Our teaching lab needs a homemade wooden three-wheeled robot: a self-propelled base on which students try out sensors and control programs.
It will run in classrooms and corridors, with a teacher present.

1. Quantity: one, with no repeat planned.
2. Width: 400 mm at most, in any steering position, to pass between benches. Height: 500 mm at most when ready to run.
3. It must turn right round inside a circle 1.1 m across.
4. Mass: 25 kg at most, without payload.
5. Payload: 2 kg of added sensors.
6. Speed: at least 20 m a minute on level vinyl. It must climb door ramps of 1 in 12 with its payload.
7. Steering: from full left to full right in 3 seconds or less.
8. Supply: our stock 12 V, 14 Ah sealed lead battery, 200 x 77 mm and 140 mm high, 5.7 kg, with M6 terminals. It must come out without disturbing the electronics.
9. Endurance: 45 minutes at full power, which should be about 150 W.
10. It must measure the travel of its left and right sides in steps of 25 mm or finer, sense a wall on its left, and report to a desktop computer by radio.
11. One stop control must cut all motion. Nothing may move again until someone restarts it on purpose.
12. Students must be able to see and reach the control electronics without tools.
13. Surroundings: indoors, dry, 10 to 30 °C, ordinary floor dust.
14. Cost: 900 euros for materials and bought parts. The workshop's hours are not counted.
15. The builder is a small joinery workshop that also does light metalwork. There is no budget for moulds or press tools, and one person will assemble the robot.

---

**What the floor and the ramp ask**

I plan for 20 kg plus the 2 kg payload. On a 1 in 12 ramp, 22 kg pulls back with 22 x 9.81 / 12 = 18 N. Solid tyres at about 3 % rolling drag add 6.5 N, so the robot needs about 25 N at the floor. That is modest. The turning circle and the travel measurement decide the layout.

**One wheel pulls and steers**

A front wheel that steers only 45 degrees, 385 mm ahead of the rear axle, runs on a radius of 385 / sin 45° = 544 mm. That is already a 1.09 m circle before any bodywork is added. At 90 degrees the robot spins about the middle of its rear axle, and its farthest point is about 470 mm out.

Two driven rear wheels and a castor would also spin on the spot. But the wheels that measure travel would then be the ones that slip, and a straight run would depend on two motors matching. I let one 150 mm front wheel pull and steer, and leave two 200 mm rear wheels free to measure.

**The drive motor rides on the fork**

The cost limit points to wiper-type worm gearmotors without encoders. The drive motor gives 2.8 Nm at 85 rpm. Set directly beside the wheel, it would reach 31 mm to the fork cheek, 13 mm over the bearing housing and 69 mm for its own body: 113 mm. At full lock the base plate begins 101 mm behind the steering axis, so it would hit.

I therefore hang the motor ahead of the wheel and drive by chain, 13 teeth to 20. The wheel turns at 85 x 13 / 20 = 55 rpm, or 0.43 m/s. After chain loss I count on 4 Nm, which is 4 / 0.075 = 53 N against the 25 N needed.

The worm must also hold the robot on a ramp, where 18 N at the tyre turns the motor's shaft back with 18 x 0.075 x 13 / 20 = 0.88 Nm. A 65 % efficient worm would give 4 Nm for the same 7 A, but would run back. At 45 % it gives 4 x 45 / 65 = 2.8 Nm and locks: driven backwards, its efficiency is 2 - 1 / 0.45 = -0.2, so no load on the wheel can turn it.

Grip matters too. At a low friction of 0.6, 25 N needs 42 N on the front wheel. The battery stands midway along the wheelbase, so half its weight gives 28 N. The drive motor and front wheel, 2.2 kg, add 22 N before the fork and frame are counted.

At stall the wheel torque is 12 Nm and the chain pulls 12 / 0.0406 = 296 N. The motor plate is bolted to the steel cheek, so this force need not pass through the fork's wooden post. The 12 mm C45 axle turns in two 6201 bearings. A key drives the wheel. Flats carry the sprocket, helped at stall by the nut's clamping.

**A steering head that does not rely on wood**

Turning the tyre on the spot takes little. With half of 22 kg on it, a high friction of 0.8 and a mean lever of a quarter of the 38 mm tread, it needs 108 x 0.8 x 0.0095 = 0.8 Nm. The steering motor gives 6 Nm at 25 rpm, and a 13 to 26 tooth chain makes that 12 Nm before losses, of which I count on 10, at 75 degrees a second. Speed settles this choice, not torque. Its worm locks itself, so the wheel holds its angle unpowered.

Pine swells and shrinks, and bearings set straight into it would lose their line. Both kingpin bearings sit 80 mm apart in one turned aluminium tube, and a steel distance tube between them takes the top nut's load. If the tyre slips at 86 N, the kingpin sees 86 x 0.21 = 18 Nm where its 12 mm journal begins, or 106 MPa. A threefold bump gives about 320 MPa, more than plain S235 stands, so the kingpin is 42CrMo4.

A hollow potentiometer on the kingpin reads the angle. Switches act at 90 degrees each way, and a steel dowel stops the fork at 93.

**Plywood where grain would split, pine where it runs straight**

The side walls are C-shaped, with short arms round the battery. Solid pine would split along the grain there, so walls, base and uprights are 12 mm plywood. Beams, rails and blocks are pine.

The rear axle is a fixed 20 mm bar, the size of the bought wheels' bores, held on the base by beech clamps. Each nut tightens against a shoulder and leaves the hub 0.3 mm of play at each end.

**The battery slides out sideways**

The battery lies across the frame on a rubber pad, under a strap. A fixed block stops its right end and a screwed cleat its left. Free the terminals, the main fuse holder and the strap, take out two screws, and it slides out to the left below the deck.

**An open deck with a lifting panel**

A 9 mm tray between two sloping rails carries the motor drivers, relay, fuses and radio, nearly all in plain view. A hinged panel at the deck's upper end carries the controller, display and breadboards, and opens 120 degrees by hand.

Slotted discs inside the rear wheels pass reflective sensors. With 30 slots, one step is 628 / 30 = 21 mm. Two ultrasonic rangers and one infrared ranger face left.

The stop button drops a self-holding relay, which releases the main relay and cuts both motors. Only the start button restores them.

The drive motor's leads are clipped to the beam, the head and the fork, with a slack loop between for the steering. Most leads to the panel pass one clip beside its hinge.

**Made once, without tooling**

Plywood is routed, so inside corners are rounded and the notches are relieved. Most of the pine is sawn and drilled in jigs; the head blocks are routed too. Steel plates are laser-cut, and of these only the fork crown is bent. Sprocket teeth are tapered on a grinder. Shafts, housings and spacers are turned. Motors, wheels, chains, bearings and switches are bought.

**Putting it together**

The frame is screwed and glued first. The fork is built complete on the bench, then passed up into the head. Rear wheels, battery, deck and wiring follow. The drive motor's plate has slots to tighten its chain.

**Check against the brief**

- Quantity: met; nothing needs a mould or press tool.
- Width: met, 332 mm over the axle ends. The fork's swing is about as wide.
- Height: met, about 435 mm over the wiring with the panel shut.
- Turning circle: met, about 0.94 m.
- Mass: about 20 kg, so met by estimate, to be weighed. Battery, motors, wheels and chains make 12.3 kg, and I allow 8 kg for the rest.
- Payload: met for strength. 20 N in the middle of one deck bearer gives 0.5 MPa; even weak C14 pine bears 14. Room is tight, so larger additions must stand above the boards, on a shelf the model lacks.
- Speed: met, 26 m a minute.
- Ramp: enough force by calculation, 53 N against 25 N; grip to be tested.
- Steering: met, 2.4 s.
- Battery: met for removal, with about 8 mm free above it, under the steering motor. Its 200 mm length has no play between block and cleat, so the cleat needs a shallow rebate.
- Power: met, about 150 W; the motors take 12 A x 12 V = 144 W.
- Endurance: probably missed. 45 minutes needs 112 Wh, about two-thirds of the battery's 168 Wh; emptied in an hour, such a battery gives about 60 %. It is to be tested, and the buyer must be asked to allow a larger battery or a shorter run.
- Travel steps: met, 21 mm. Wall sensing and radio: to be tested.
- Stop and restart: met on a level floor. On a ramp the drive worm locks by calculation; its hold is to be tried.
- Access: met; the controller lies open, and the panel lifts by hand.
- Surroundings: met for dry rooms; against dust the plain 6201 bearings must become sealed 6201-2RS, and the open chains will need cleaning.
- Cost: not costed; all parts must be priced before ordering. Wiper-type motors, slotted discs, bought wheels and flat plates serve it.
- Builder: not settled. The workshop must say whether it can turn the bearing seats and weld the steering hub, and whether one person can lift in the fork.

One weak spot I do not accept, and students may not use the robot until it is put right. Both chains run open within reach of students' fingers, and at stall the drive chain pulls 296 N and the steering chain 24 / 0.0527 = 455 N; each needs a fixed guard, which must clear the floor and the fork's swing. At full right lock the drive chain passes about 12 mm from its motor's leads, so its guard and their route have to be worked out together. The steering chain's guard must also close the gap from below, where the sprocket is wider than the head. The model lacks both guards. Where the fork closes on its stop dowel it can trap a finger, and that gap needs a cover too.

Nor may students use the robot until the drive worm's hold has been tried on a 1 in 12 ramp with the payload.

Two others I accept. The locked front wheel does not roll unpowered, so it must be lifted to push the robot by hand. The drive chain runs 29 mm above the floor. Two more stay open. One sensor per wheel counts steps but not direction, so the control program must take that from the drive and the steering angle. The service lead hangs behind the rear board to within 20 mm of the floor and needs a clip that lifts it yet lets the panel open.

design.py (build123d, millimetres) builds the pieces and their assembly, and ends with product, the parts list, where each made piece names the folder of its shop programs. Its other words: bodies: what moves as one, the first standing still; joins: how the copies of a body hold; joints: a tree, each at 0 in the pose drawn; holds_by: the pair that keeps a setting, or hand, or load; stops: copies that meet at the end of a range; couples: gears, screws, belts and cables; rolls: how it runs on the floor; cables: drawn only; order: each copy with the way it comes from, and how far; show: about six seconds of the product at work; along: threaded on before the wire is fixed; slings: cloth or cord fast to two bodies; bends: pressed aside as the other moves; carries: the load of its use; yearly: how many are made in a year; spec: the ratings, loads, sizes and flows of such a product; drives: what moves each axis; tools: tool points with their payload. Part 1 of 3:

FILE: design.py
"""Wooden tricycle robot: one chain-driven, chain-steered front wheel and two passive rear wheels."""

import math
from itertools import groupby
from typing import NamedTuple

from build123d import *


# ---- Axes: x forward from the rear axle, y to the left, z up from the floor
WHEELBASE, TRACK = 385, 268
STEERED, STEER_RANGE = -38, 90
LID_RANGE = 120  # well past its balance

# ---- Wheels and axles
WHEEL_D, WHEEL_W, RIM_D, HUB_D, HUB_INNER, HUB_OUTER = 200, 52, 144, 40, 22.5, 12
RIBS, RIB_T, RIB_ANGLE, WEB_T = 5, 4, 21, 4
FRONT_D, FRONT_W, FRONT_RIM_D, FRONT_HUB_D = 150, 40, 108, 30
AXLE_Z, FRONT_Z = WHEEL_D / 2, FRONT_D / 2
SHAFT_D, SHAFT_FLATS, AXLE_HALF = 12, 10, 166
REAR_AXLE_D, WHEEL_BORE, WHEEL_PLAY, WHEEL_SPACER_D = 20, 20.2, 0.3, 28  # the play at each end of a hub
AXLE_SHOULDER, WHEEL_SPACER_END = TRACK / 2 + HUB_OUTER + WHEEL_PLAY, TRACK / 2 - HUB_INNER - WHEEL_PLAY
SPACER_D, SPACER_BORE, SPACER_L, THREAD_LEAD = 17, 12.2, 11, 1.2
KEY_W, KEY_L, STEER_KEY_L, KEY_SEAT, KEYWAY_TOP = 4, 28, 22, 2.5, 7.8  # DIN 6885 A
DISC_D, DISC_BORE, DISC_T, DISC_SEAT, DISC_SCREW_R = 126, 44, 2, 22, 30
DISC_SLOTS, DISC_SLOT_R, DISC_SLOT = 30, 54, (11, 5)
SENSOR, SENSOR_R, SENSOR_ANGLE = (62, 11, 3.5), 81, 154
SENSOR_HEAD = (10, 7)  # its length and height; it lies inside the rim

# ---- Frame
PLY, THIN_PLY, ARRIS, FRAME_HALF = 12, 9, 1, 100
INNER_HALF = FRAME_HALF - PLY
WALL_REAR, WALL_FRONT, WALL_BOTTOM, WALL_POST_TOP, END_TOP = -96, 268, 62, 140, 186
WINDOW_TIP, ROUTER_R = (40, 195), 3.5
BASE_TOP, BASE_FRONT = AXLE_Z - REAR_AXLE_D / 2, 284
REAR_BOARD, REAR_BOARD_Z, REAR_BOARD_HOLE = (15, 300, 100), 83, (131, 151)
PACKER, PACKER_Y = (21, 34, 76), 62
CLAMP, CLAMP_Y, CLAMP_PITCH, CLAMP_GAP = (60, 20, 30), 70, 36, 0.5
BATTERY, BATTERY_X, BATTERY_Z = (77, 200, 140), 193, 100
BATTERY_LID, TERMINAL_Y, TERMINAL_DROP, TERMINAL_POST = (46, 28), 88, 25, 8
TERMINAL_TOP = BATTERY[2] - TERMINAL_DROP + TERMINAL_POST
BATTERY_REAR, BATTERY_FRONT = BATTERY_X - BATTERY[0] / 2, BATTERY_X + BATTERY[0] / 2
PAD = (70, 170, BATTERY_Z - BASE_TOP)
CLEAT, CLEAT_X, CLEAT_Z, CLEAT_PITCH = (48, 20, 36), 188, 90, 24
STRAP_Y, STRAP_W, STRAP_T = 63, 25, 1.2
STRAP_SLOTS = [(BATTERY_REAR + 1, STRAP_Y), (BATTERY_FRONT - 1, STRAP_Y)]
SINK, SINK_X, SINK_Z, SINK_BASE = (30, 8, 104), 253, 68, 3
SINK_GROOVES = [(-11.5, 3), (-6.5, 3), (0, 6), (6.5, 3), (11.5, 3)]  # middle and width
REGULATOR_LEG, REGULATOR_LEGS_AT, LEG_PITCH = (0.8, 8, 0.5), (0, -16, 2.6), 2.54  # TO-220

# ---- Steering head
PLATE_T, DRIVE_PLATE_T = 3, 5
HEAD_W, HEAD_REAR, HEAD_Z, LOWER_T, UPPER_T = 70, 236, 214, 40, 33
BEAM, BEAM_REAR = 50, 240
BEAM_Z = HEAD_Z + LOWER_T
BEAM_FRONT, BEAM_TOP, HEAD_TOP = BEAM_REAR + BEAM, BEAM_Z + BEAM, BEAM_Z + UPPER_T
HEAD_PLATE, HEAD_PLATE_REAR = (118, 92), 300
UPRIGHT_FOOT, UPRIGHT_HEAD, UPRIGHT_KNEE = 40, 74, 180
DOWEL_D, DOWEL_L, DOWEL_X, DOWEL_Z = 8, 110, 350, 224  # the steering's hard stop, 3 degrees past its range
LIMIT, LIMIT_X, LIMIT_Z, LIMIT_HOLES, LIMIT_TRAVEL = (16, 28, 10), 344, 254, (10.3, 22.2), 2  # V3 lever switch
POT_D, POT_T, POT_BORE, ROTOR_D, POT_COLLAR = 38, 8, 17, 22, (25, 7)
TORQUE_PIN = (4, 16)
ANGLE_CLIP_AT = (334, -12)  # it holds the potentiometer's lead up under the head, clear of the drive chain at full right lock
BEARING_D, BEARING_W = 32, 10  # 6201
TUBE_D, TUBE_L, TUBE_BORE, TUBE_SEAT, TUBE_FLANGE_D, TUBE_PCD = 38, 90, 25, 31.98, 66, 54  # its seats are N7
TUBE_WAY, DISTANCE_BORE, DISTANCE_L = TUBE_D + 0.2, 13, TUBE_L - 2 * BEARING_W
STEER_HUB_AF, STEER_HUB_NOSE, STEER_HUB_SPIGOT = 22, (18, 2), 20
FLANGE_D, FLANGE_T, BOSS_D, HOUSING_T, LIP_D, HOUSING_PCD = 64, 4, 40, 13, 21, 52
SHAFT_WAY = 22

# ---- Fork: a forward from the kingpin, b to the left, z up from the floor
CROWN_T, CROWN_HALF, CROWN_TOP, CROWN_DROP, CROWN_REAR, CROWN_FRONT = 4, 28, 186, 30, -24, 68
CHEEK_B = CROWN_HALF + PLATE_T
CHEEK_OUTLINE = [(-4, 106), (19, 118), (19, 151), (38, 178), (69, 178), (69, 218), (98, 218), (98, 141), (68, 138), (68, 90), (26, 55)]
CHEEK_SPARE_HOLE = (50, 155)
DRIVE_PLATE_B = DRIVE_PLATE_T - CROWN_HALF
DRIVE_PLATE_TAIL = [(33, 154), (33, 128), (42, 100), (54, 91), (68, 91), (68, 112), (100, 141), (100, 174), (105, 217), (131, 239), (89, 265), (70, 221), (70, 154)]
POST, POST_Z = (30, 2 * CROWN_HALF - DRIVE_PLATE_T, 86), 138
RISER = (28, 2 * CROWN_HALF, 66)
STRIP_OUTLINE = [(66, 139), (90, 139), (90, 161), (100, 161), (104, 237), (86, 240), (84, 222), (69, 222)]
KINGPIN_TOP, TOP_D = 357, 10
COLLAR_D, COLLAR_T, KINGPIN_STUB, SLIP = 30, 5, 23, 0.04  # the slip is the play of the hub and the potentiometer
CROWN_SEAT_D, CROWN_SEAT_FLATS, CROWN_SEAT_L, CROWN_WASHER = 20, 14, 3.7, (13, 37, 3)
TUBE_Z = HEAD_Z - FLANGE_T
TUBE_TOP = TUBE_Z + TUBE_L
AXLE_HEAD, AXLE_END = 6, 22

# ---- Motors and chains
MOTOR_A, MOTOR_Z, MOTOR_LEAN = 119, 265, 7
STEER_MOTOR = (200, -50)
MOTOR_PCD, MOTOR_BOLT_ANGLE, MOTOR_PLATE_R, MOTOR_SLOT = 50.8, 40, 38, 10
MOTOR_SEAT_D, MOTOR_FLATS, MOTOR_THREAD_L = 10, 8, 13
GEAR_CASE_D, GEAR_CASE_T, CAN_D, CAN_X, MOTOR_SOCKET_ANGLE = 70, 34, 52, 24, 220
DRIVE_FEET, DRIVE_SEAT, DRIVE_CAN_END = 27, 29, 163
STEER_FEET, STEER_SEAT, STEER_CAN_END = 12, 24, 135
PITCH, ROLLER_D, CHAIN_INSIDE, LINK_T, LINK_H = 12.7, 7.75, 3.3, 1, 9.9  # ISO 606 081
MOTOR_TEETH, WHEEL_TEETH, STEER_TEETH, SPROCKET_T = 13, 20, 26, 3
TOOTH_TAPER, TAPER_DEPTH = 11, 5  # the side relief of ISO 606, as a straight taper from the pitch circle
DRIVE_LINKS, STEER_LINKS = 52, 50
DRIVE_SPROCKET_B, STEER_SPROCKET_Z = DRIVE_PLATE_B - DRIVE_SEAT, BEAM_TOP + STEER_SEAT
STEER_HUB_L = STEER_SPROCKET_Z + SPROCKET_T - TUBE_TOP

# ---- Deck: s up the slope from the rails' lower end, y to the left, n square to the rails' top
DECK_FOOT, SLOPE = (-111, 259), 22
RAIL, DECK_HALF = (295, 12, 72), 150
RAIL_INSIDE = DECK_HALF - RAIL[1]
BEARER, BEARER_S, NOTCH_W = (20, 25), (58, 172), 20.2
TRAY_N, TRAY_S = BEARER[1] - RAIL[2], (12, 215)
TRAY_TOP = TRAY_N + THIN_PLY
GROOVE_W, GROOVE_DEPTH = THIN_PLY + 0.2, 4  # in each rail, for the tray's edge
TRAY_WAYS, TRAY_WAY_D = [(84, 62), (200, 56)], 18
PANEL_S, PANEL_GAP = (188, 322), 2
HINGE_S, HINGE_L, LEAF_W, LEAF_T, KNUCKLE_D, KNUCKLES = 120, 200, 18, 0.8, 4, 10
SWITCH_AT, SWITCH_D, SWITCH_BEZEL, SWITCH_EARS = (239, -34), 25, 35, 44
SONAR_S, SONAR_N, SONAR_D, SONAR_NOSE = (34, 84), -19, 32, 20
RAIL_SPARE_HOLES, SPARE_HOLE_D = {-1: [(86, -24), (10, -64)], 1: [(8, -8), (6, -56)]}, 3
STAY_AT, STAY_D = (197, 78), 3  # the cord that stops the open panel
STOP_AT, STOP_HOLE, STOP_RECESS = (301, 112), 22, (30, 4)  # a 22 mm button takes a wall of 6 at most
LOOM_CLIP, LOOM_AT, LEAD_CLIP, CLIP_W, CLIP_T = (20, 20), (282, -125), (7, 4), 10, 1.2
RELAY_BOX, RELAY_AT = (48, 58, 24), (40, 12)
RADIO, RADIO_AT = (54, 52, 22), (48, -82)
TERMINALS, TERMINALS_AT = (22, 50, 20), (122, 76)
FUSE_BLOCK, FUSE_BLOCK_AT, FUSE_STUD_Y, FUSE_WAYS = (30, 36, 18), (36, 81), -11, (12, 2)
BREADBOARD = (84, 22, 10)
BREADBOARDS_AT = [(268, -84, 0), (213, -53, 90), (240, 108, 0)]  # s, y and heading
DISPLAY, DISPLAY_HOLES, DISPLAY_TILT = (60, 98), (55, 93), 50
BRACKET_T, BRACKET_AT, BRACKET_FOOT, BRACKET_LEG = 3, (212, 8), (20, 32), 16
BRACKET_FRAME, BRACKET_WINDOW, STANDOFF_D, STANDOFF_L = (68, 106, 3), (40, 74, 4), 4.2, 8
XT60, XT30 = (15.5, 8.1, 7.2, 3.5), (10.2, 5.2, 5, 2)  # the plugs' width and height, their pins' pitch and diameter

# ---- Circuit boards: a plug is (x, y, heading) on its board
PCB_T, PCB_SPACER, PCB_INSET, PLUG_PITCH, TERMINAL_PITCH = 1.6, 4, 4.5, 14, 5.08
BOARD_SPACER = (3.2, 6, PCB_SPACER + 1)  # its foot stands in a seat
CONTROLLER, CONTROLLER_AT = (92, 124), (273, 6)
CONTROLLER_PLUGS = {
    **{name: (39, (k - 3) * PLUG_PITCH, 90) for k, name in enumerate(("regulator", "angle", "right limit", "left limit", "right wheel", "left wheel", "supply"))},
    **{name: (28, (k - 3) * PLUG_PITCH, 90) for k, name in enumerate(("drive", "steer", "radio", "relay", "service", "low sonar", "high sonar"))},
    **{name: ((k - 2) * PLUG_PITCH, 55, 0) for k, name in enumerate(("display", "buzzer", "infrared", "breadboards", "stop"))},
}
DRIVER, DRIVERS_AT = (106, 82), [(151, -89), (151, -1)]
DRIVER_PLUGS = {"supply": (-46, -14, 270), "motor": (46, -14, 90), "control": (4, 35.5, 0)}

# ---- Fasteners: pilots in wood; clearance holes; across flats, nut height and lock nut height; washers
PILOT = {2.2: 1.5, 2.5: 1.7, 2.9: 2, 3: 2, 3.5: 2.4, 4: 2.8, 4.2: 2.8}
CLEAR = {2.2: 2.5, 2.5: 2.8, 2.9: 3.2, 3: 3.4, 3.5: 3.8, 4: 4.5, 4.2: 4.5, 5: 5.5, 6: 6.6}
HEXAGON = {4: (7, 3.2, 5), 5: (8, 4.7, 6.2), 6: (10, 5.2, 7), 8: (13, 6.8, 9.2), 10: (16, 8.4, 11.4), 12: (18, 10.8, 14.4)}
WASHER = {5: (5.3, 10, 1), 6: (6.4, 12, 1.6), 8: (8.4, 16, 1.6), 10: (10.5, 20, 2), 12: (13, 24, 2.5)}

UP, DOWN, AHEAD, BACK, LEFT, RIGHT = (0, 0, 1), (0, 0, -1), (1, 0, 0), (-1, 0, 0), (0, 1, 0), (0, -1, 0)
SIDES = (-1, 1)
ON, UNDER = (Align.CENTER, Align.CENTER, Align.MIN), (Align.CENTER, Align.CENTER, Align.MAX)


def aim(x, y, z, way=UP):
    """A place whose z axis points along way."""
    return Plane((x, y, z), x_dir=LEFT if way[0] else AHEAD, z_dir=way).location


def polar(r, angle, centre=(0, 0)):
    return centre[0] + r * math.cos(math.radians(angle)), centre[1] + r * math.sin(math.radians(angle))


def corners(a, b):
    return [(i * a / 2, j * b / 2) for i in SIDES for j in SIDES]


def on_deck(s, n):
    """x and z of a point of the deck."""
    return polar(n, SLOPE + 90, polar(s, SLOPE, DECK_FOOT))


def pitch_radius(teeth):
    return PITCH / 2 / math.sin(math.pi / teeth)


def lay_chain(teeth, distance, links):
    """The pins of a chain from a sprocket at the origin to the motor's on +x, and the angle of a roller on the latter.
    The first pin lies on -x, the run on +y is taut, and the run on -y bows out to take up the slack."""
    big, small = pitch_radius(teeth), pitch_radius(MOTOR_TEETH)
    taut = math.degrees(math.acos((big - small) / distance))

    def walk(bow):
        x = ((bow - big) ** 2 - (bow - small) ** 2 + distance**2) / (2 * distance)
        y = math.sqrt((bow - big) ** 2 - x**2)
        leave, land = (math.degrees(math.atan2(-y, u - x)) for u in (distance, 0))
        a, b = polar(big, taut), polar(small, taut, (distance, 0))
        arc = lambda centre, r, start, end: (r * math.radians(start - end), lambda t: polar(r, start - math.degrees(t / r), centre))
        legs = [arc((0, 0), big, 180, taut), (math.dist(a, b), lambda t: polar(t, taut - 90, a)), arc((distance, 0), small, taut, leave), arc((x, y), bow, leave, land), arc((0, 0), big, land, -270)]

        def point(t):
            for length, along in legs:
                if t <= length:
                    return along(t)
                t -= length

        pins, t = [point(0)], 0
        for _ in range(links):
            t += PITCH
            for _ in range(4):
                t += PITCH - math.dist(pins[-1], point(t))
            pins.append(point(t))
        return pins

    tight, loose = 100 * distance, distance
    for _ in range(30):
        bow = math.sqrt(tight * loose)
        pins = walk(bow)
        tight, loose = (bow, loose) if pins[-1][1] > 0 else (tight, bow)
    x, y = max(pins)
    return pins[:-1], math.degrees(math.atan2(y, x - distance))


class Screws(NamedTuple):
    """Like screws: diameter, length, and the places of their heads."""

    d: float
    length: float
    places: list


# ---- Where the pieces stand
DECK = Location((DECK_FOOT[0], 0, DECK_FOOT[1]), (0, -SLOPE, 0))
FORK = Location((WHEELBASE, 0, 0), (0, 0, STEERED))
WALL_AT = {side: aim(0, side * INNER_HALF, 0, RIGHT) for side in SIDES}
BASE_AT = Pos(0, 0, BASE_TOP - PLY)
END_BOARD_AT = Pos(WALL_REAR - PLY / 2, 0, (WALL_BOTTOM + END_TOP) / 2)
PACKER_Z = REAR_BOARD_Z + REAR_BOARD[2] / 2
PACKERS_AT = [Pos(WALL_REAR - PLY - PACKER[0] / 2, side * PACKER_Y, PACKER_Z) for side in SIDES]
REAR_BOARD_AT = Pos(WALL_REAR - PLY - PACKER[0] - REAR_BOARD[0] / 2, 0, PACKER_Z)
CLAMPS_AT = [aim(0, side * CLAMP_Y + CLAMP[1] / 2, AXLE_Z, RIGHT) for side in SIDES]
UPRIGHTS_AT = [aim(HEAD_REAR, y, BASE_TOP, RIGHT) for y in (-HEAD_W / 2, HEAD_W / 2 + PLY)]
LOWER_AT, UPPER_AT, HEAD_PLATE_AT = (Pos(WHEELBASE, 0, z) for z in (HEAD_Z, BEAM_Z, HEAD_TOP))
BEAM_AT = Pos(BEAM_REAR + BEAM / 2, 0, BEAM_Z + BEAM / 2)
SINK_AT = Pos(SINK_X, -FRAME_HALF, SINK_Z)
BATTERY_AT = Pos(BATTERY_X, 0, BATTERY_Z)
BATTERY_STOP_AT, CLEAT_AT = (Pos(CLEAT_X, side * (FRAME_HALF + CLEAT[1] / 2), CLEAT_Z) for side in SIDES)
WHEELS_AT = [aim(0, side * TRACK / 2, AXLE_Z, (0, side, 0)) * Rot(0, 0, RIB_ANGLE) for side in SIDES]
SENSORS_AT = [aim(0, side * FRAME_HALF, AXLE_Z, (0, side, 0)) * Rot(0, 0, -side * SENSOR_ANGLE) * Pos(SENSOR_R, 0) for side in SIDES]
LIMITS_AT = [aim(LIMIT_X, y, LIMIT_Z, RIGHT) for y in (-HEAD_W / 2, HEAD_W / 2 + LIMIT[2])]
TUBE_AT = Pos(WHEELBASE, 0, TUBE_Z)
HEAD_BEARINGS_AT = [TUBE_AT * Pos(0, 0, z) for z in (0, TUBE_L - BEARING_W)]
TORQUE_PIN_AT = TUBE_AT * Pos(-TUBE_PCD / 2, 0, FLANGE_T - TORQUE_PIN[1])
POT_AT = Pos(WHEELBASE, 0, CROWN_TOP + COLLAR_T + POT_COLLAR[1])
STEER_HUB_AT = FORK * Pos(0, 0, TUBE_TOP) * Rot(0, 0, 90)
FORK_HOUSINGS_AT = [FORK * aim(0, side * CHEEK_B, FRONT_Z, (0, side, 0)) for side in SIDES]
CROWN_AT = FORK * Pos(0, 0, CROWN_TOP)
CHEEKS_AT = [FORK * aim(0, b, 0, RIGHT) for b in (-CROWN_HALF, CHEEK_B)]
STRIP_AT = FORK * aim(0, -CHEEK_B, 0, RIGHT)
POST_AT = FORK * Pos(CROWN_FRONT + POST[0] / 2, DRIVE_PLATE_T / 2, POST_Z)
RISER_AT = FORK * Pos(CROWN_FRONT - RISER[0] / 2, 0, CROWN_TOP)
DRIVE_PLATE_AT = FORK * aim(MOTOR_A, DRIVE_PLATE_B, MOTOR_Z, RIGHT)
DRIVE_MOTOR_AT = DRIVE_PLATE_AT * Rot(0, 0, -MOTOR_LEAN)
STEER_PLATE_AT = Pos(*STEER_MOTOR, BEAM_TOP)
STEER_MOTOR_AT = STEER_PLATE_AT * Rot(0, 0, 180)
RAILS_AT = {side: DECK * Pos(0, side * (DECK_HALF - RAIL[1] / 2), -RAIL[2] / 2) for side in SIDES}
BEARERS_AT = [DECK * Pos(s, 0, TRAY_N - BEARER[1] / 2) for s in BEARER_S]
TRAY_AT = DECK * Pos(0, 0, TRAY_N)
HINGE_AT = DECK * Pos(HINGE_S, -DECK_HALF - LEAF_T / 2, THIN_PLY + LEAF_T / 2)
MAIN_SWITCH_AT = DECK * aim(SWITCH_AT[0], -DECK_HALF, SWITCH_AT[1], RIGHT)
SONARS_AT = [DECK * aim(s, RAIL_INSIDE, SONAR_N, RIGHT) for s in SONAR_S]
on_tray = lambda s, y, lift=0: DECK * Pos(s, y, TRAY_TOP + lift)
on_panel = lambda s, y, lift=0: DECK * Pos(s, y, THIN_PLY + lift)
DRIVER_BOARDS_AT = [on_tray(*at, PCB_SPACER) for at in DRIVERS_AT]
CONTROLLER_BOARD_AT = on_panel(*CONTROLLER_AT, PCB_SPACER)
BRACKET_PLACE = on_panel(*BRACKET_AT)
# the bracket's sloping face, at the middle of the display
BRACKET_FACE = Pos(0, 0, 2 * BRACKET_T) * Rot(0, -DISPLAY_TILT, 0) * Pos(BRACKET_LEG + DISPLAY[0] / 2, 0, -BRACKET_T)
DISPLAY_AT = BRACKET_PLACE * BRACKET_FACE * Pos(0, 0, STANDOFF_L - BRACKET_T)
BUZZER_AT, INFRARED_AT = on_panel(204, 136), on_panel(250, 138)
SOCKETS_AT = [aim(WALL_REAR - PLY, y, END_TOP - 12, BACK) for y in (18, -26)]
FUSE_AT = aim(BATTERY_X + 20, -BATTERY[1] / 2, BATTERY_Z + 102, RIGHT)
LOGIC_FUSE_AT, CHARGING_FUSE_AT = on_tray(158, 120), aim(60, -INNER_HALF, 232, LEFT)
STOP_BUTTON_AT = on_panel(*STOP_AT, -STOP_RECESS[1])
LOOM_CLIP_AT = DECK * aim(*LOOM_AT, 0, DOWN)
LEAD_CLIPS_AT = [aim(BEAM_FRONT, -78, 276, AHEAD), aim(315, 0, HEAD_Z, DOWN) * Rot(0, 0, -90), FORK * aim(CROWN_FRONT - RISER[0] / 2, CROWN_HALF, CROWN_TOP + 8, LEFT), aim(*ANGLE_CLIP_AT, HEAD_Z, DOWN)]
REGULATOR_AT = aim(SINK_X, -FRAME_HALF, SINK_Z + SINK[2] - 22, LEFT)
CAPACITOR_AT = REGULATOR_AT * Pos(*REGULATOR_LEGS_AT) * Pos(-LEG_PITCH / 2, 0, REGULATOR_LEG[2] / 2)

# Each chain's own frame: the large sprocket at its origin, the motor on +x
DRIVE_CENTRES, DRIVE_LINE = math.hypot(MOTOR_A, MOTOR_Z - FRONT_Z), math.degrees(math.atan2(MOTOR_Z - FRONT_Z, MOTOR_A))
STEER_CENTRES, STEER_LINE = math.dist(STEER_MOTOR, (WHEELBASE, 0)), math.degrees(math.atan2(STEER_MOTOR[1], STEER_MOTOR[0] - WHEELBASE))
DRIVE_PINS, DRIVE_PHASE = lay_chain(WHEEL_TEETH, DRIVE_CENTRES, DRIVE_LINKS)
STEER_PINS, STEER_PHASE = lay_chain(STEER_TEETH, STEER_CENTRES, STEER_LINKS)
DRIVE_CHAIN_AT = FORK * aim(0, DRIVE_SPROCKET_B, FRONT_Z, RIGHT) * Rot(0, 0, DRIVE_LINE)
STEER_CHAIN_AT = Pos(WHEELBASE, 0, STEER_SPROCKET_Z) * Rot(0, 0, STEER_LINE)
PINIONS_AT = [DRIVE_CHAIN_AT * Pos(DRIVE_CENTRES, 0) * Rot(0, 0, DRIVE_PHASE), STEER_CHAIN_AT * Pos(STEER_CENTRES, 0) * Rot(0, 0, STEER_PHASE)]
FRONT_AXLE_AT = DRIVE_CHAIN_AT * Pos(0, 0, DRIVE_SPROCKET_B)

# ---- Screws and bolts, most of them
HOUSING_HOLES, TUBE_HOLES = ([polar(pcd / 2, 45 + 90 * k) for k in range(4)] for pcd in (HOUSING_PCD, TUBE_PCD))
MOTOR_HOLES = [polar(MOTOR_PCD / 2, MOTOR_BOLT_ANGLE + 120 * k) for k in range(3)]
DISC_HOLES = [polar(DISC_SCREW_R, 360 * (k + 0.5) / RIBS) for k in range(RIBS)]
board_holes = lambda size: corners(size[0] - 2 * PCB_INSET, size[1] - 2 * PCB_INSET)
WALL_SCREWS = Screws(3.5, 35, [aim(x, side * FRAME_HALF, BASE_TOP - PLY / 2, (0, side, 0)) for side in SIDES for x in (-66, 46, 134, SINK_X)])
END_SCREWS = Screws(3.5, 35, [aim(WALL_REAR - PLY, side * (FRAME_HALF - PLY / 2), z, BACK) for side in SIDES for z in (108, 166)])
UPRIGHT_SCREWS = Screws(3.5, 35, [aim(HEAD_REAR + x, side * (HEAD_W + PLY) / 2, BASE_TOP - PLY, DOWN) for side in SIDES for x in (11, 29)])
BOARD_SCREWS = Screws(3.5, 45, [aim(WALL_REAR, side * PACKER_Y, PACKER_Z + dz, AHEAD) for side in SIDES for dz in (-10, 10)])
WOOD_DOWEL, WOOD_DOWEL_SEAT = (6, 35), 7
WALL_DOWELS = Screws(*WOOD_DOWEL, [aim(x, side * (INNER_HALF + WOOD_DOWEL_SEAT), BASE_TOP - PLY / 2, (0, side, 0)) for side in SIDES for x in (-36, 100)])
BOARD_DOWELS = Screws(*WOOD_DOWEL, [aim(WALL_REAR - PLY + WOOD_DOWEL_SEAT, side * PACKER_Y, PACKER_Z + dz, AHEAD) for side in SIDES for dz in (-26, 26)])
STOP_DOWELS = Screws(*WOOD_DOWEL, [aim(CLEAT_X + k * CLEAT_PITCH / 2, -FRAME_HALF - PLY, BASE_TOP - PLY / 2, RIGHT) for k in SIDES])
CLEAT_SCREWS = Screws(3.5, 55, [aim(CLEAT_X + k * CLEAT_PITCH / 2, FRAME_HALF + CLEAT[1], BASE_TOP - PLY / 2, LEFT) for k in SIDES])
BEAM_SCREWS = Screws(4, 45, [aim(BEAM_REAR + at, side * FRAME_HALF, BEAM_Z + at, (0, side, 0)) for side in SIDES for at in (16, 34)])
DECK_SCREWS = Screws(3.5, 55, [on_tray(s, side * (FRAME_HALF - PLY / 2)) for s in BEARER_S for side in SIDES])
RAIL_SCREWS = Screws(3.5, 40, [DECK * aim(s, side * DECK_HALF, TRAY_N - BEARER[1] / 2, (0, side, 0)) for side in SIDES for s in BEARER_S])
POST_HOLES = [(79, 153), (88, 186), (84, 208)]
STRIP_SCREWS = Screws(4, 50, [FORK * aim(a, -CHEEK_B - PLY, z, RIGHT) for a, z in POST_HOLES])
SENSOR_SCREWS = Screws(2.5, 12, [at * Pos(x, 0, SENSOR[2]) for at in SENSORS_AT for x in (-12, 12)])
CHEEK_SCREWS = Screws(4.2, 19, [FORK * aim(a, CHEEK_B, z, LEFT) for a, z in POST_HOLES[:2]])
RISER_SCREWS = Screws(4.2, 25, [FORK * aim(CROWN_FRONT - RISER[0] / 2, side * 10, CROWN_TOP - CROWN_T, DOWN) for side in SIDES])
POST_SCREWS = Screws(4, 50, [FORK * aim(CROWN_FRONT + POST[0], 15, 204, AHEAD)])
PLATE_SCREWS = Screws(4.2, 25, [*(Pos(HEAD_PLATE_REAR + 22, side * 18, HEAD_TOP + PLATE_T) for side in SIDES), Pos(BEAM_REAR + 25, -50, BEAM_TOP + PLATE_T)])
SINK_SCREWS = Screws(2.9, 13, [aim(SINK_X, -FRAME_HALF - SINK_BASE, SINK_Z + z, RIGHT) for z in (8, 56)])
LIMIT_SCREWS = Screws(2.9, 22, [aim(LIMIT_X + k * LIMIT_HOLES[0] / 2, side * (HEAD_W / 2 + LIMIT[2]), LIMIT_Z - k * LIMIT_HOLES[1] / 2, (0, side, 0)) for side in SIDES for k in SIDES])
ROTOR_SCREWS = Screws(3, 4, [POT_AT * aim(0, SLIP / 2 - POT_COLLAR[0] / 2, -POT_COLLAR[1] / 2, RIGHT)])
DRIVER_SCREWS = Screws(2.9, 13, [at * Pos(*hole, PCB_T) for at in DRIVER_BOARDS_AT for hole in board_holes(DRIVER)])
CONTROLLER_SCREWS = Screws(2.9, 13, [CONTROLLER_BOARD_AT * Pos(*hole, PCB_T) for hole in board_holes(CONTROLLER)])
TRAY_UNITS = [(RELAY_BOX, RELAY_AT), (RADIO, RADIO_AT), (TERMINALS, TERMINALS_AT), (FUSE_BLOCK, FUSE_BLOCK_AT)]
UNIT_SCREWS = Screws(2.9, 9.5, [on_tray(s, y + side * (size[1] / 2 + 5), 3) for size, (s, y) in TRAY_UNITS for side in SIDES])
BRACKET_SCREWS = Screws(2.9, 9.5, [BRACKET_PLACE * Pos(-BRACKET_FOOT[0] + 7, side * 9, BRACKET_T) for side in SIDES])
SOCKET_SCREWS = Screws(2.2, 9.5, [at * Pos(side * 14, 0, 2) for at in SOCKETS_AT for side in SIDES])
SWITCH_SCREWS = Screws(2.2, 9.5, [MAIN_SWITCH_AT * Pos(*polar(side * SWITCH_EARS / 2, -SLOPE - 20), 1.5) for side in SIDES])
LEAF_SCREWS = Screws(2.2, 9.5, [HINGE_AT * aim(s, -LEAF_T / 2, 3.4 - LEAF_W, RIGHT) for s in (15, 60, 105, 150)])
LID_SCREWS = Screws(2.2, 6.5, [HINGE_AT * Pos(s, LEAF_W - 6, LEAF_T / 2) for s in (90, 135, 180)])
clip_hole = lambda opening: -opening[0] / 2 - CLIP_T - CLIP_W / 2
CLIP_SCREWS = Screws(2.9, 9.5, [*(at * Pos(0, clip_hole(LEAD_CLIP), 2 * CLIP_T) for at in LEAD_CLIPS_AT), LOOM_CLIP_AT * Pos(0, clip_hole(LOOM_CLIP), 2 * CLIP_T)])
EYES = Screws(3, 9, [aim(226, -FRAME_HALF, z, RIGHT) for z in (268, 284)])
CLAMP_BOLTS = Screws(5, 55, [Pos(k * CLAMP_PITCH / 2, side * CLAMP_Y, BASE_TOP + CLAMP_GAP + CLAMP[2] + WASHER[5][2]) for side in SIDES for k in SIDES])
UPRIGHT_BOLTS = Screws(6, 110, [aim(HEAD_REAR + x, -HEAD_W / 2 - PLY - WASHER[6][2], HEAD_Z + LOWER_T / 2, RIGHT) for x in (18, 58)])
BEAM_BOLTS = Screws(6, 110, [Pos(BEAM_REAR + 33, side * 18, BEAM_TOP + PLATE_T) for side in SIDES])
HEAD_BOLTS = Screws(5, 90, [HEAD_PLATE_AT * Pos(*hole, PLATE_T) for hole in TUBE_HOLES])
HOUSING_BOLTS = Screws(5, 16, [at * Pos(*hole, FLANGE_T) for at in FORK_HOUSINGS_AT for hole in HOUSING_HOLES])
CROWN_BOLTS = Screws(6, 16, [FORK * aim(a, side * CHEEK_B, CROWN_TOP - 21, (0, side, 0)) for side in SIDES for a in (40, 58)])
# The bolts of the motors and of the drive motor's plate have no nuts, and are set with threadlocker
MOUNT_BOLTS = Screws(6, 8, [FORK * aim(a, -CHEEK_B, z, RIGHT) for a, z in ((43, 141), (59, 129), (49, 112), (59, 101))])
DRIVE_BOLTS = Screws(6, 16, [DRIVE_MOTOR_AT * Pos(*hole, DRIVE_PLATE_T + WASHER[6][2]) for hole in MOTOR_HOLES])
STEER_BOLTS = Screws(6, 14, [STEER_MOTOR_AT * Pos(*hole, PLATE_T + WASHER[6][2]) for hole in MOTOR_HOLES])
TERMINAL_BOLTS = Screws(6, 8, [BATTERY_AT * Pos(0, side * TERMINAL_Y, TERMINAL_TOP) for side in SIDES])
DISC_SCREWS = Screws(4, 35, [at * Pos(*hole, WEB_T) for at in WHEELS_AT for hole in DISC_HOLES])
DISPLAY_SCREWS = Screws(3, 8, [DISPLAY_AT * Pos(*hole, PCB_T) for hole in corners(*DISPLAY_HOLES)])
REGULATOR_SCREWS = Screws(3, 5, [REGULATOR_AT * Pos(0, 0, 1.3)])


def seen_from(place, screws):
    return Locations(*(place.inverse() * at for at in screws.places))


def pilots(place, *sets):
    """Pilot holes in the piece that stands at place, for those of the screws that reach it."""
    for screws in sets:
        with seen_from(place, screws):
            Cylinder(PILOT[screws.d] / 2, screws.length + 0.5, align=UNDER, mode=Mode.SUBTRACT)


def clearances(place, *sets):
    for screws in sets:
        with seen_from(place, screws):
            Cylinder(CLEAR[screws.d] / 2, screws.length + 10, align=UNDER, mode=Mode.SUBTRACT)


def countersinks(place, *sets):
    clearances(place, *sets)
    for screws in sets:
        with seen_from(place, screws):
            Cone(0, screws.d, screws.d, align=UNDER, mode=Mode.SUBTRACT)


def dowel_holes(place, *sets):
    """2 deeper than the dowels at each end, for glue and the drill's point."""
    for dowels in sets:
        with seen_from(place, dowels), Locations((0, 0, 2)):
            Cylinder(dowels.d / 2, dowels.length + 4, align=UNDER, mode=Mode.SUBTRACT)


def spacer_seats(place, screws):
    with seen_from(place, screws):
        Cylinder(BOARD_SPACER[1] / 2 + 0.1, PCB_T + BOARD_SPACER[2], align=UNDER, mode=Mode.SUBTRACT)


def turned(*profile):
    """Revolves (radius, z) points about z."""
    with BuildSketch(Plane.XZ) as section:
        Polygon(*profile, align=None)
    revolve(section.sketch, Axis.Z)


def corner(sketch, *points):
    return [sketch.vertices().sort_by_distance((*point, 0))[0] for point in points]


def planed(size, axis):
    """A length of planed timber along axis, its arrises eased."""
    fillet(Box(*size).edges().filter_by(axis), ARRIS)


# ---- Frame
def make_side_wall(side):
    """A C-shaped wall: the lower arm carries the battery, the upper one the deck and the cross beam."""
    place, seat_rear, seat_front = WALL_AT[side], BATTERY_REAR - 1, BATTERY_FRONT + 1
    ridge = on_deck((BEAM_TOP - on_deck(0, TRAY_N)[1]) / math.sin(math.radians(SLOPE)), TRAY_N)
    seat = [(seat_front, BATTERY_Z), (seat_rear, BATTERY_Z)]
    lips = [(WALL_FRONT, WALL_BOTTOM), (WALL_FRONT, WALL_POST_TOP), (seat_front, WALL_POST_TOP), (seat_rear, BATTERY_Z + 12)]
    nose = [(BEAM_FRONT, BEAM_Z), (BEAM_FRONT, BEAM_TOP)]
    with BuildPart() as wall:
        with BuildSketch() as outline:
            Polygon((WALL_REAR, WALL_BOTTOM), *lips[:3], *seat, lips[3], (seat_rear - 14, BATTERY_Z + 12), WINDOW_TIP, (seat_rear, BEAM_Z), *nose, ridge, on_deck(TRAY_S[0], TRAY_N), (WALL_REAR, END_TOP), align=None)
            fillet(corner(outline, *seat, *lips, (seat_rear - 14, BATTERY_Z + 12)), ROUTER_R)
            fillet(corner(outline, WINDOW_TIP), 10)
            fillet(corner(outline, *nose), 6)
            for s in BEARER_S:  # notches for the bearers, relieved in the corners
                with Locations(Location(on_deck(s, -RAIL[2]), SLOPE)):
                    Rectangle(NOTCH_W, 2 * BEARER[1], align=(Align.CENTER, Align.MIN), mode=Mode.SUBTRACT)
                    with Locations((0, ROUTER_R)):
                        SlotCenterToCenter(NOTCH_W, 2 * ROUTER_R, mode=Mode.SUBTRACT)
            with Locations((0, AXLE_Z)):
                Circle(WHEEL_BORE / 2, mode=Mode.SUBTRACT)
            with Locations(polar(SENSOR_R - SENSOR[0] / 2 - 8, SENSOR_ANGLE, (0, AXLE_Z))):  # the wheel sensor's lead
                Circle(3, mode=Mode.SUBTRACT)
        extrude(amount=-side * PLY)
        countersinks(place, WALL_SCREWS, BEAM_SCREWS)
        clearances(place, CLEAT_SCREWS)
        dowel_holes(place, WALL_DOWELS, STOP_DOWELS)
        pilots(place, END_SCREWS, DECK_SCREWS, SENSOR_SCREWS, SINK_SCREWS, EYES)
    return wall.part


def make_right_wall():
    return make_side_wall(-1)


def make_left_wall():
    return make_side_wall(1)


def make_base_plate():
    with BuildPart() as base:
        with BuildSketch():
            with Locations(((WALL_REAR + BASE_FRONT) / 2, 0)):
                Rectangle(BASE_FRONT - WALL_REAR, 2 * INNER_HALF)
            with Locations(*STRAP_SLOTS):
                SlotOverall(STRAP_W + 5, 2 * ROUTER_R, rotation=90, mode=Mode.SUBTRACT)
        extrude(amount=PLY)
        countersinks(BASE_AT, UPRIGHT_SCREWS)
        clearances(BASE_AT, CLAMP_BOLTS)
        pilots(BASE_AT, WALL_SCREWS, CLEAT_SCREWS)
        dowel_holes(BASE_AT, WALL_DOWELS, STOP_DOWELS)
    return base.part


def make_end_board():
    with BuildPart() as board:
        Box(PLY, 2 * FRAME_HALF, END_TOP - WALL_BOTTOM)
        countersinks(END_BOARD_AT, END_SCREWS, BOARD_SCREWS)
        pilots(END_BOARD_AT, SOCKET_SCREWS)
        dowel_holes(END_BOARD_AT, BOARD_DOWELS)
    return board.part


def make_packer():
    with BuildPart() as packer:
        planed(PACKER, Axis.Z)
        clearances(PACKERS_AT[0], BOARD_SCREWS)
        dowel_holes(PACKERS_AT[0], BOARD_DOWELS)
    return packer.part


def make_rear_board():
    with BuildPart() as board:
        planed(REAR_BOARD, Axis.Y)
        pilots(REAR_BOARD_AT, BOARD_SCREWS._replace(length=BOARD_SCREWS.length - 0.5))
        dowel_holes(REAR_BOARD_AT, BOARD_DOWELS)
        with Locations(aim(0, REAR_BOARD_HOLE[0], REAR_BOARD_HOLE[1] - PACKER_Z, BACK)):
            Hole(SPARE_HOLE_D / 2)
    return board.part


def make_battery_stop():
    """Dowelled and glued to the right wall, it stands above the seat and stops the battery's end."""
    with BuildPart() as stop:
        planed(CLEAT, Axis.X)
        dowel_holes(BATTERY_STOP_AT, STOP_DOWELS)
    return stop.part


def make_battery_cleat():
    """It stops the battery's other end, and is unscrewed to slide that out to the left."""
    with BuildPart() as cleat:
        planed(CLEAT, Axis.X)
        countersinks(CLEAT_AT, CLEAT_SCREWS)
    return cleat.part


def make_axle_clamp():
    foot = CLAMP_GAP - REAR_AXLE_D / 2
    with BuildPart() as clamp:
        with BuildSketch() as outline:
            with Locations((0, foot + CLAMP[2] / 2)):
                Rectangle(CLAMP[0], CLAMP[2])
            fillet(outline.vertices().group_by(Axis.Y)[-1], 4)
            with Locations((0, -REAR_AXLE_D / 2)):
                SlotCenterToCenter(REAR_AXLE_D, REAR_AXLE_D, rotation=90, mode=Mode.SUBTRACT)
        extrude(amount=CLAMP[1])
        clearances(CLAMPS_AT[0], CLAMP_BOLTS)
    return clamp.part


def make_upright():
    knee, chin, top = (z - BASE_TOP for z in (UPRIGHT_KNEE, HEAD_Z, BEAM_Z))
    with BuildPart() as upright:
        with BuildSketch() as outline:
            Polygon((0, 0), (UPRIGHT_FOOT, 0), (UPRIGHT_FOOT, knee), (UPRIGHT_HEAD, chin), (UPRIGHT_HEAD, top), (0, top), align=None)
            fillet(corner(outline, (UPRIGHT_FOOT, knee), (UPRIGHT_HEAD, chin)), 15)
        extrude(amount=PLY)
        clearances(UPRIGHTS_AT[0], UPRIGHT_BOLTS)
        pilots(UPRIGHTS_AT[0], UPRIGHT_SCREWS)
    return upright.part


def make_battery_pad():
    with BuildPart() as pad:
        with BuildSketch():
            RectangleRounded(PAD[0], PAD[1], 5)
        extrude(amount=PAD[2])
    return pad.part


def make_heat_sink():
    with BuildPart() as sink:
        with BuildSketch():
            Rectangle(SINK[0], SINK[1], align=(Align.CENTER, Align.MAX))
            for x, width in SINK_GROOVES:
                with Locations((x, -SINK_BASE)):
                    Rectangle(width, SINK[1], align=(Align.CENTER, Align.MAX), mode=Mode.SUBTRACT)
        extrude(amount=SINK[2])
        clearances(SINK_AT, SINK_SCREWS)
        with seen_from(SINK_AT, REGULATOR_SCREWS):
            Hole(REGULATOR_SCREWS.d / 2)
    return sink.part


# ---- Steering head
def head_block(rear, thickness):
    with BuildSketch() as outline:
        Circle(HEAD_W / 2)
        Rectangle(WHEELBASE - rear, HEAD_W, align=(Align.MAX, Align.CENTER))
        Circle(TUBE_WAY / 2, mode=Mode.SUBTRACT)
    extrude(outline.sketch, amount=thickness)


def make_lower_head_block():
    with BuildPart() as block:
        head_block(HEAD_REAR, LOWER_T)
        clearances(LOWER_AT, HEAD_BOLTS, BEAM_BOLTS, UPRIGHT_BOLTS)
        pilots(LOWER_AT, LIMIT_SCREWS, CLIP_SCREWS)
        with Locations(aim(DOWEL_X - WHEELBASE, 0, DOWEL_Z - HEAD_Z, RIGHT)):
            Hole(DOWEL_D / 2 + 0.05)
    return block.part


def make_upper_head_block():
    with BuildPart() as block:
        head_block(BEAM_FRONT, UPPER_T)
        clearances(UPPER_AT, HEAD_BOLTS)
        pilots(UPPER_AT, LIMIT_SCREWS, PLATE_SCREWS)
    return block.part


def make_head_tube():
    """It holds both of the kingpin's bearings in line and apart, whatever the wood does; the head blocks rest on its flange."""
    r, flange, seat, bore, top = TUBE_D / 2, TUBE_FLANGE_D / 2, TUBE_SEAT / 2, TUBE_BORE / 2, TUBE_L
    with BuildPart() as tube:
        turned(
            (seat + 0.5, 0), (flange - 0.5, 0), (flange, 0.5), (flange, FLANGE_T - 0.5), (flange - 0.5, FLANGE_T), (r, FLANGE_T), (r, top - 1), (r - 1, top),
            (seat + 0.5, top), (seat, top - 0.5), (seat, top - BEARING_W), (bore, top - BEARING_W), (bore, BEARING_W), (seat, BEARING_W), (seat, 0.5),
        )
        with Locations(*TUBE_HOLES):
            Hole(CLEAR[HEAD_BOLTS.d] / 2)
        with Locations((-TUBE_PCD / 2, 0)):
            Hole(TORQUE_PIN[0] / 2 - 0.01)
    return tube.part


def make_distance_tube():
    """Between the two inner rings, so that the kingpin's nut doesn't load the balls."""
    return make_ring(DISTANCE_BORE, SPACER_D, DISTANCE_L)


def make_cross_beam():
    with BuildPart() as beam:
        planed((BEAM, 2 * INNER_HALF, BEAM), Axis.Y)
        clearances(BEAM_AT, BEAM_BOLTS)
        pilots(BEAM_AT, BEAM_SCREWS, PLATE_SCREWS, CLIP_SCREWS)
    return beam.part


def make_stop_dowel():
    with BuildPart() as dowel:
        Cylinder(DOWEL_D / 2, DOWEL_L)
        chamfer(dowel.edges().filter_by(GeomType.CIRCLE), 1)
    return dowel.part


def make_head_plate():
    with BuildPart() as plate:
        with BuildSketch():
            with Locations((HEAD_PLATE_REAR + HEAD_PLATE[0] / 2 - WHEELBASE, 0)):
                RectangleRounded(*HEAD_PLATE, 5)
            Circle(TUBE_WAY / 2, mode=Mode.SUBTRACT)
        extrude(amount=PLATE_T)
        clearances(HEAD_PLATE_AT, HEAD_BOLTS, PLATE_SCREWS)
    return plate.part


def motor_plate(tail, turn, line, thickness):
    """A disc at the motor's face with a tail to hold it; slots along the chain's line set the slack."""
    with BuildSketch() as outline:
        Polygon(*tail, align=None)
        fillet(outline.vertices(), 4)
        Circle(MOTOR_PLATE_R)
        SlotCenterToCenter(MOTOR_SLOT, 20, rotation=line, mode=Mode.SUBTRACT)
        with PolarLocations(MOTOR_PCD / 2, 3, MOTOR_BOLT_ANGLE + turn, rotate=False):
            SlotCenterToCenter(MOTOR_SLOT, CLEAR[6], rotation=line, mode=Mode.SUBTRACT)
    extrude(outline.sketch, amount=thickness)


def make_steering_motor_plate():
    x, y = BEAM_FRONT - STEER_MOTOR[0], HEAD_W / 2 - STEER_MOTOR[1]
    with BuildPart() as plate:
        motor_plate([(0, -30), (x, -30), (x, y), (x - BEAM, y), (0, 30)], 180, STEER_LINE, PLATE_T)
        clearances(STEER_PLATE_AT, BEAM_BOLTS, PLATE_SCREWS)
    return plate.part


def make_drive_motor_plate():
    """Its tail runs down inside the right cheek."""
    with BuildPart() as plate:
        motor_plate([(a - MOTOR_A, z - MOTOR_Z) for a, z in DRIVE_PLATE_TAIL], -MOTOR_LEAN, DRIVE_LINE, DRIVE_PLATE_T)
        clearances(DRIVE_PLATE_AT, STRIP_SCREWS)
        with seen_from(DRIVE_PLATE_AT, MOUNT_BOLTS):
            Hole(MOUNT_BOLTS.d / 2)
    return plate.part


HOUSING_PROFILE = [(BEARING_D / 2 + 0.5, 0), (FLANGE_D / 2 - 0.5, 0), (FLANGE_D / 2, 0.5), (FLANGE_D / 2, FLANGE_T - 0.5), (FLANGE_D / 2 - 0.5, FLANGE_T), (BOSS_D / 2, FLANGE_T), (BOSS_D / 2, HOUSING_T - 1), (BOSS_D / 2 - 1, HOUSING_T), (LIP_D / 2, HOUSING_T), (LIP_D / 2, BEARING_W), (BEARING_D / 2, BEARING_W), (BEARING_D / 2, 0.5)]


def make_bearing_housing():
    """An H7 seat for a 6201 bearing, which is shut in when the flange is bolted down."""
    with BuildPart() as housing:
        turned(*HOUSING_PROFILE)
        with Locations(*HOUSING_HOLES):
            Hole(CLEAR[5] / 2)
    return housing.part


def make_spacer():
    return make_ring(SPACER_BORE, SPACER_D, SPACER_L)


def make_wheel_spacer():
    return make_ring(WHEEL_BORE, WHEEL_SPACER_D, WHEEL_SPACER_END - FRAME_HALF)


def flats(d, across, start, end):
    with Locations(*((0, side * (across / 2 + 2), (start + end) / 2) for side in SIDES)):
        Box(d, 4, end - start, mode=Mode.SUBTRACT)


def key_shape(length, z=0, mode=Mode.ADD):
    """A parallel key, or its seat, on the +y side of a shaft."""
    with BuildSketch(Plane.XZ.offset(KEY_SEAT - SHAFT_D / 2)) as outline:
        with Locations((0, z)):
            SlotOverall(length, KEY_W, rotation=90)
    extrude(outline.sketch, amount=-KEY_W, mode=mode)


# The kingpin from its collar's underside: the potentiometer's shank, the bearings' seat, the hub's seat and the M10 end
KINGPIN_L, SHANK_END, JOURNAL_END = (z - CROWN_TOP for z in (KINGPIN_TOP, TUBE_Z, TUBE_TOP))
HUB_SEAT_END, STEER_KEY_AT = JOURNAL_END + STEER_HUB_L - 4, JOURNAL_END + 3 + STEER_KEY_L / 2

def make_kingpin():
    """A key on plain shaft takes the steering torque in, and two wide flats under the collar give it to the crown."""
    r, top, seat, shank, hub = SHAFT_D / 2, TOP_D / 2, CROWN_SEAT_D / 2, (POT_BORE - SLIP) / 2, (SHAFT_D - SLIP) / 2
    with BuildPart() as pin:
        turned(
            (0, -KINGPIN_STUB), (r - THREAD_LEAD, -KINGPIN_STUB), (r, THREAD_LEAD - KINGPIN_STUB), (r, -CROWN_SEAT_L), (seat - 0.5, -CROWN_SEAT_L), (seat, 0.5 - CROWN_SEAT_L), (seat, 0),
            (COLLAR_D / 2, 0), (COLLAR_D / 2, COLLAR_T), (shank, COLLAR_T), (shank, SHANK_END - 0.5), (shank - 0.5, SHANK_END), (r, SHANK_END), (r, JOURNAL_END), (hub, JOURNAL_END + 1),
            (hub, HUB_SEAT_END), (top, HUB_SEAT_END + 2), (top, KINGPIN_L - 1), (top - 1, KINGPIN_L), (0, KINGPIN_L),
        )
        flats(CROWN_SEAT_D, CROWN_SEAT_FLATS, -CROWN_SEAT_L, 0)
        key_shape(STEER_KEY_L, STEER_KEY_AT, Mode.SUBTRACT)
    return pin.part


def make_steering_hub():
    """Hexagon bar, welded under the sprocket; its nose bears on the upper bearing's inner ring."""
    (nose_d, nose_l), shoulder = STEER_HUB_NOSE, STEER_HUB_L - SPROCKET_T
    with BuildPart() as hub:
        with BuildSketch(Plane.XY.offset(nose_l)):
            RegularPolygon(STEER_HUB_AF / 2, 6, major_radius=False)
        extrude(amount=shoulder - nose_l)
        Cylinder(nose_d / 2, nose_l, align=ON)
        with Locations((0, 0, shoulder)):
            Cylinder(STEER_HUB_SPIGOT / 2, SPROCKET_T, align=ON)
        Hole(SHAFT_D / 2)
        Cone(SHAFT_D / 2 + 0.5, SHAFT_D / 2, 0.5, align=ON, mode=Mode.SUBTRACT)
        Box(KEYWAY_TOP, KEY_W, STEER_HUB_L, align=(Align.MIN, Align.CENTER, Align.MIN), mode=Mode.SUBTRACT)
    return hub.part


# ---- Fork
def double_d(d, across):
    with BuildSketch() as hole:
        Circle(d / 2 + 0.1)
        Rectangle(2 * d, across + 0.2, mode=Mode.INTERSECT)
    extrude(hole.sketch, amount=10, both=True, mode=Mode.SUBTRACT)


def make_fork_crown():
    with BuildPart() as crown:
        with BuildSketch(Plane.YZ.offset(CROWN_REAR)) as section:
            Rectangle(2 * CROWN_HALF, CROWN_DROP, align=(Align.CENTER, Align.MAX))
            fillet(section.vertices().group_by(Axis.Y)[-1], 2 * CROWN_T)
            with Locations((0, -CROWN_T)):
                RectangleRounded(2 * (CROWN_HALF - CROWN_T), 2 * CROWN_DROP, CROWN_T, align=(Align.CENTER, Align.MAX), mode=Mode.SUBTRACT)
        extrude(amount=CROWN_FRONT - CROWN_REAR)
        double_d(CROWN_SEAT_D, CROWN_SEAT_FLATS)
        clearances(CROWN_AT, CROWN_BOLTS, RISER_SCREWS)
    return crown.part


def make_fork_cheek():
    with BuildPart() as cheek:
        with BuildSketch() as outline:
            Polygon(*reversed(CHEEK_OUTLINE), align=None)
            fillet(outline.vertices(), 4)
            with Locations((0, FRONT_Z)):
                Circle(FLANGE_D / 2 + 2)
                Circle(SHAFT_WAY / 2, mode=Mode.SUBTRACT)
            with Locations(CHEEK_SPARE_HOLE):
                Circle(2, mode=Mode.SUBTRACT)
        extrude(amount=PLATE_T)
        clearances(CHEEKS_AT[0], HOUSING_BOLTS, CROWN_BOLTS, MOUNT_BOLTS, STRIP_SCREWS)
    return cheek.part


def make_fork_post():
    with BuildPart() as post:
        Box(*POST, align=ON)
        countersinks(POST_AT, POST_SCREWS)
        pilots(POST_AT, STRIP_SCREWS, CHEEK_SCREWS)
    return post.part


def make_fork_riser():
    with BuildPart() as riser:
        Box(*RISER, align=ON)
        pilots(RISER_AT, RISER_SCREWS, POST_SCREWS, CLIP_SCREWS)
    return riser.part


def make_side_strip():
    with BuildPart() as strip:
        with BuildSketch() as outline:
            Polygon(*STRIP_OUTLINE, align=None)
            fillet(corner(outline, STRIP_OUTLINE[2], STRIP_OUTLINE[6]), ROUTER_R)  # inside corners
        extrude(amount=PLY)
        countersinks(STRIP_AT, STRIP_SCREWS)
    return strip.part


# The drive axle from the middle of the wheel, its sprocket toward +z
AXLE_NECK, AXLE_SEAT = -CHEEK_B - BEARING_W, -DRIVE_SPROCKET_B
AXLE_TIP = AXLE_SEAT + AXLE_END


def make_drive_axle():
    r, head = SHAFT_D / 2, SPACER_D / 2
    with BuildPart() as axle:
        turned((0, AXLE_NECK - AXLE_HEAD), (head, AXLE_NECK - AXLE_HEAD), (head, AXLE_NECK), (r, AXLE_NECK), (r, AXLE_TIP - THREAD_LEAD), (r - THREAD_LEAD, AXLE_TIP), (0, AXLE_TIP))
        flats(SHAFT_D, SHAFT_FLATS, AXLE_SEAT - 1, AXLE_TIP)
        key_shape(KEY_L, mode=Mode.SUBTRACT)
    return axle.part


def make_rear_axle():
    """Each nut draws its washer tight against a shoulder, which leaves the wheel its play."""
    r, end = REAR_AXLE_D / 2, SHAFT_D / 2
    half = [(0, AXLE_HALF), (end - THREAD_LEAD, AXLE_HALF), (end, AXLE_HALF - THREAD_LEAD), (end, AXLE_SHOULDER), (r - 0.5, AXLE_SHOULDER), (r, AXLE_SHOULDER - 0.5)]
    with BuildPart() as axle:
        turned(*((radius, -z) for radius, z in half), *reversed(half))
    return axle.part


def plate_wheel(teeth):
    """For 081 chain, with a roller's seat on +x; each flank is struck from the next roller, and the teeth's sides taper to lead the chain on."""
    r, step, seat, flank = pitch_radius(teeth), 360 / teeth, ROLLER_D / 2 + 0.1, 30
    with BuildSketch() as outline:
        with BuildLine():
            for k in range(teeth):
                here, ahead, chord = polar(r, k * step), polar(r, (k + 1) * step), (k + 0.5) * step + 90
                tips = polar(PITCH - seat, chord + 180 + flank, ahead), polar(PITCH - seat, chord - flank, here)
                ThreePointArc(polar(seat, chord - step + 180, here), polar(r - seat, k * step), polar(seat, chord, here))
                RadiusArc(polar(seat, chord, here), tips[0], seat - PITCH)
                Line(*tips)
                RadiusArc(tips[1], polar(seat, chord + 180, ahead), seat - PITCH)
        make_face()
    extrude(outline.sketch, amount=SPROCKET_T)
    rim, relief = r + TAPER_DEPTH, TAPER_DEPTH * math.tan(math.radians(TOOTH_TAPER))
    with BuildSketch(Plane.XZ) as section:
        Polygon((0, 0), (r, 0), (rim, relief), (rim, SPROCKET_T - relief), (r, SPROCKET_T), (0, SPROCKET_T), align=None)
    revolve(section.sketch, Axis.Z, mode=Mode.INTERSECT)


def make_motor_sprocket():
    with BuildPart() as sprocket:
        plate_wheel(MOTOR_TEETH)
        double_d(MOTOR_SEAT_D, MOTOR_FLATS)
    return sprocket.part


def make_wheel_sprocket():
    with BuildPart() as sprocket:
        plate_wheel(WHEEL_TEETH)
        double_d(SHAFT_D, SHAFT_FLATS)
    return sprocket.part


def make_steering_sprocket():
    with BuildPart() as sprocket:
        plate_wheel(STEER_TEETH)
        Hole(STEER_HUB_SPIGOT / 2 + 0.1)
    return sprocket.part


def make_code_disc():
    with BuildPart() as disc:
        with BuildSketch():
            Circle(DISC_D / 2)
            Circle(DISC_BORE / 2, mode=Mode.SUBTRACT)
            with PolarLocations(DISC_SLOT_R, DISC_SLOTS):
                SlotOverall(*DISC_SLOT, mode=Mode.SUBTRACT)
        extrude(amount=DISC_T)
        with Locations(*DISC_HOLES):
            Hole(CLEAR[DISC_SCREWS.d] / 2)
    return disc.part


# ---- Deck
def make_rail(side):
    """A stopped groove in its inner face is glued onto the tray's edge."""
    place = RAILS_AT[side]
    with BuildPart() as rail:
        with Locations((RAIL[0] / 2, 0)):
            Box(*RAIL)
        fillet(rail.edges().filter_by(Axis.X), ARRIS)
        with BuildSketch(Plane.XZ.offset(side * RAIL[1] / 2)):
            with Locations((sum(TRAY_S) / 2, TRAY_N + THIN_PLY / 2 + RAIL[2] / 2)):
                SlotCenterToCenter(TRAY_S[1] - TRAY_S[0], GROOVE_W)
        extrude(amount=GROOVE_DEPTH, both=True, mode=Mode.SUBTRACT)
        countersinks(place, RAIL_SCREWS)
        with Locations(*(aim(s, 0, n + RAIL[2] / 2, RIGHT) for s, n in RAIL_SPARE_HOLES[side])):
            Hole(SPARE_HOLE_D / 2)
        if side < 0:
            with Locations(place.inverse() * MAIN_SWITCH_AT):
                Hole(SWITCH_D / 2)
            pilots(place, LEAF_SCREWS, SWITCH_SCREWS)
        else:
            with Locations(*(place.inverse() * at for at in SONARS_AT)):
                Hole(SONAR_NOSE / 2)
    return rail.part


def make_right_rail():
    return make_rail(-1)


def make_left_rail():
    return make_rail(1)


def make_deck_bearer():
    with BuildPart() as bearer:
        planed((BEARER[0], 2 * RAIL_INSIDE, BEARER[1]), Axis.Y)
        clearances(BEARERS_AT[0], DECK_SCREWS)
        pilots(BEARERS_AT[0], RAIL_SCREWS)
    return bearer.part


def make_tray():
    with BuildPart() as tray:
        with BuildSketch():
            with Locations((sum(TRAY_S) / 2, 0)):
                RectangleRounded(TRAY_S[1] - TRAY_S[0], 2 * (RAIL_INSIDE + GROOVE_DEPTH - 0.2), 3)
            with Locations(*TRAY_WAYS):
                Circle(TRAY_WAY_D / 2, mode=Mode.SUBTRACT)
            with Locations(STAY_AT):
                Circle(CLEAR[3] / 2, mode=Mode.SUBTRACT)
        extrude(amount=THIN_PLY)
        countersinks(TRAY_AT, DECK_SCREWS)
        pilots(TRAY_AT, DRIVER_SCREWS, UNIT_SCREWS)
        spacer_seats(TRAY_AT, DRIVER_SCREWS)
    return tray.part


def make_panel():
    with BuildPart() as panel:
        with BuildSketch():
            with Locations((sum(PANEL_S) / 2, PANEL_GAP / 2)):
                RectangleRounded(PANEL_S[1] - PANEL_S[0], 2 * DECK_HALF - PANEL_GAP, 2)
            with Locations(STOP_AT):
                Circle(STOP_HOLE / 2 + 0.25, mode=Mode.SUBTRACT)
            with Locations(STAY_AT):
                Circle(CLEAR[3] / 2, mode=Mode.SUBTRACT)
        extrude(amount=THIN_PLY)
        with Locations((*STOP_AT, THIN_PLY)):
            Hole(STOP_RECESS[0] / 2, STOP_RECESS[1])
        pilots(DECK, LID_SCREWS, CONTROLLER_SCREWS, BRACKET_SCREWS, CLIP_SCREWS)
        spacer_seats(DECK, CONTROLLER_SCREWS)
    return panel.part
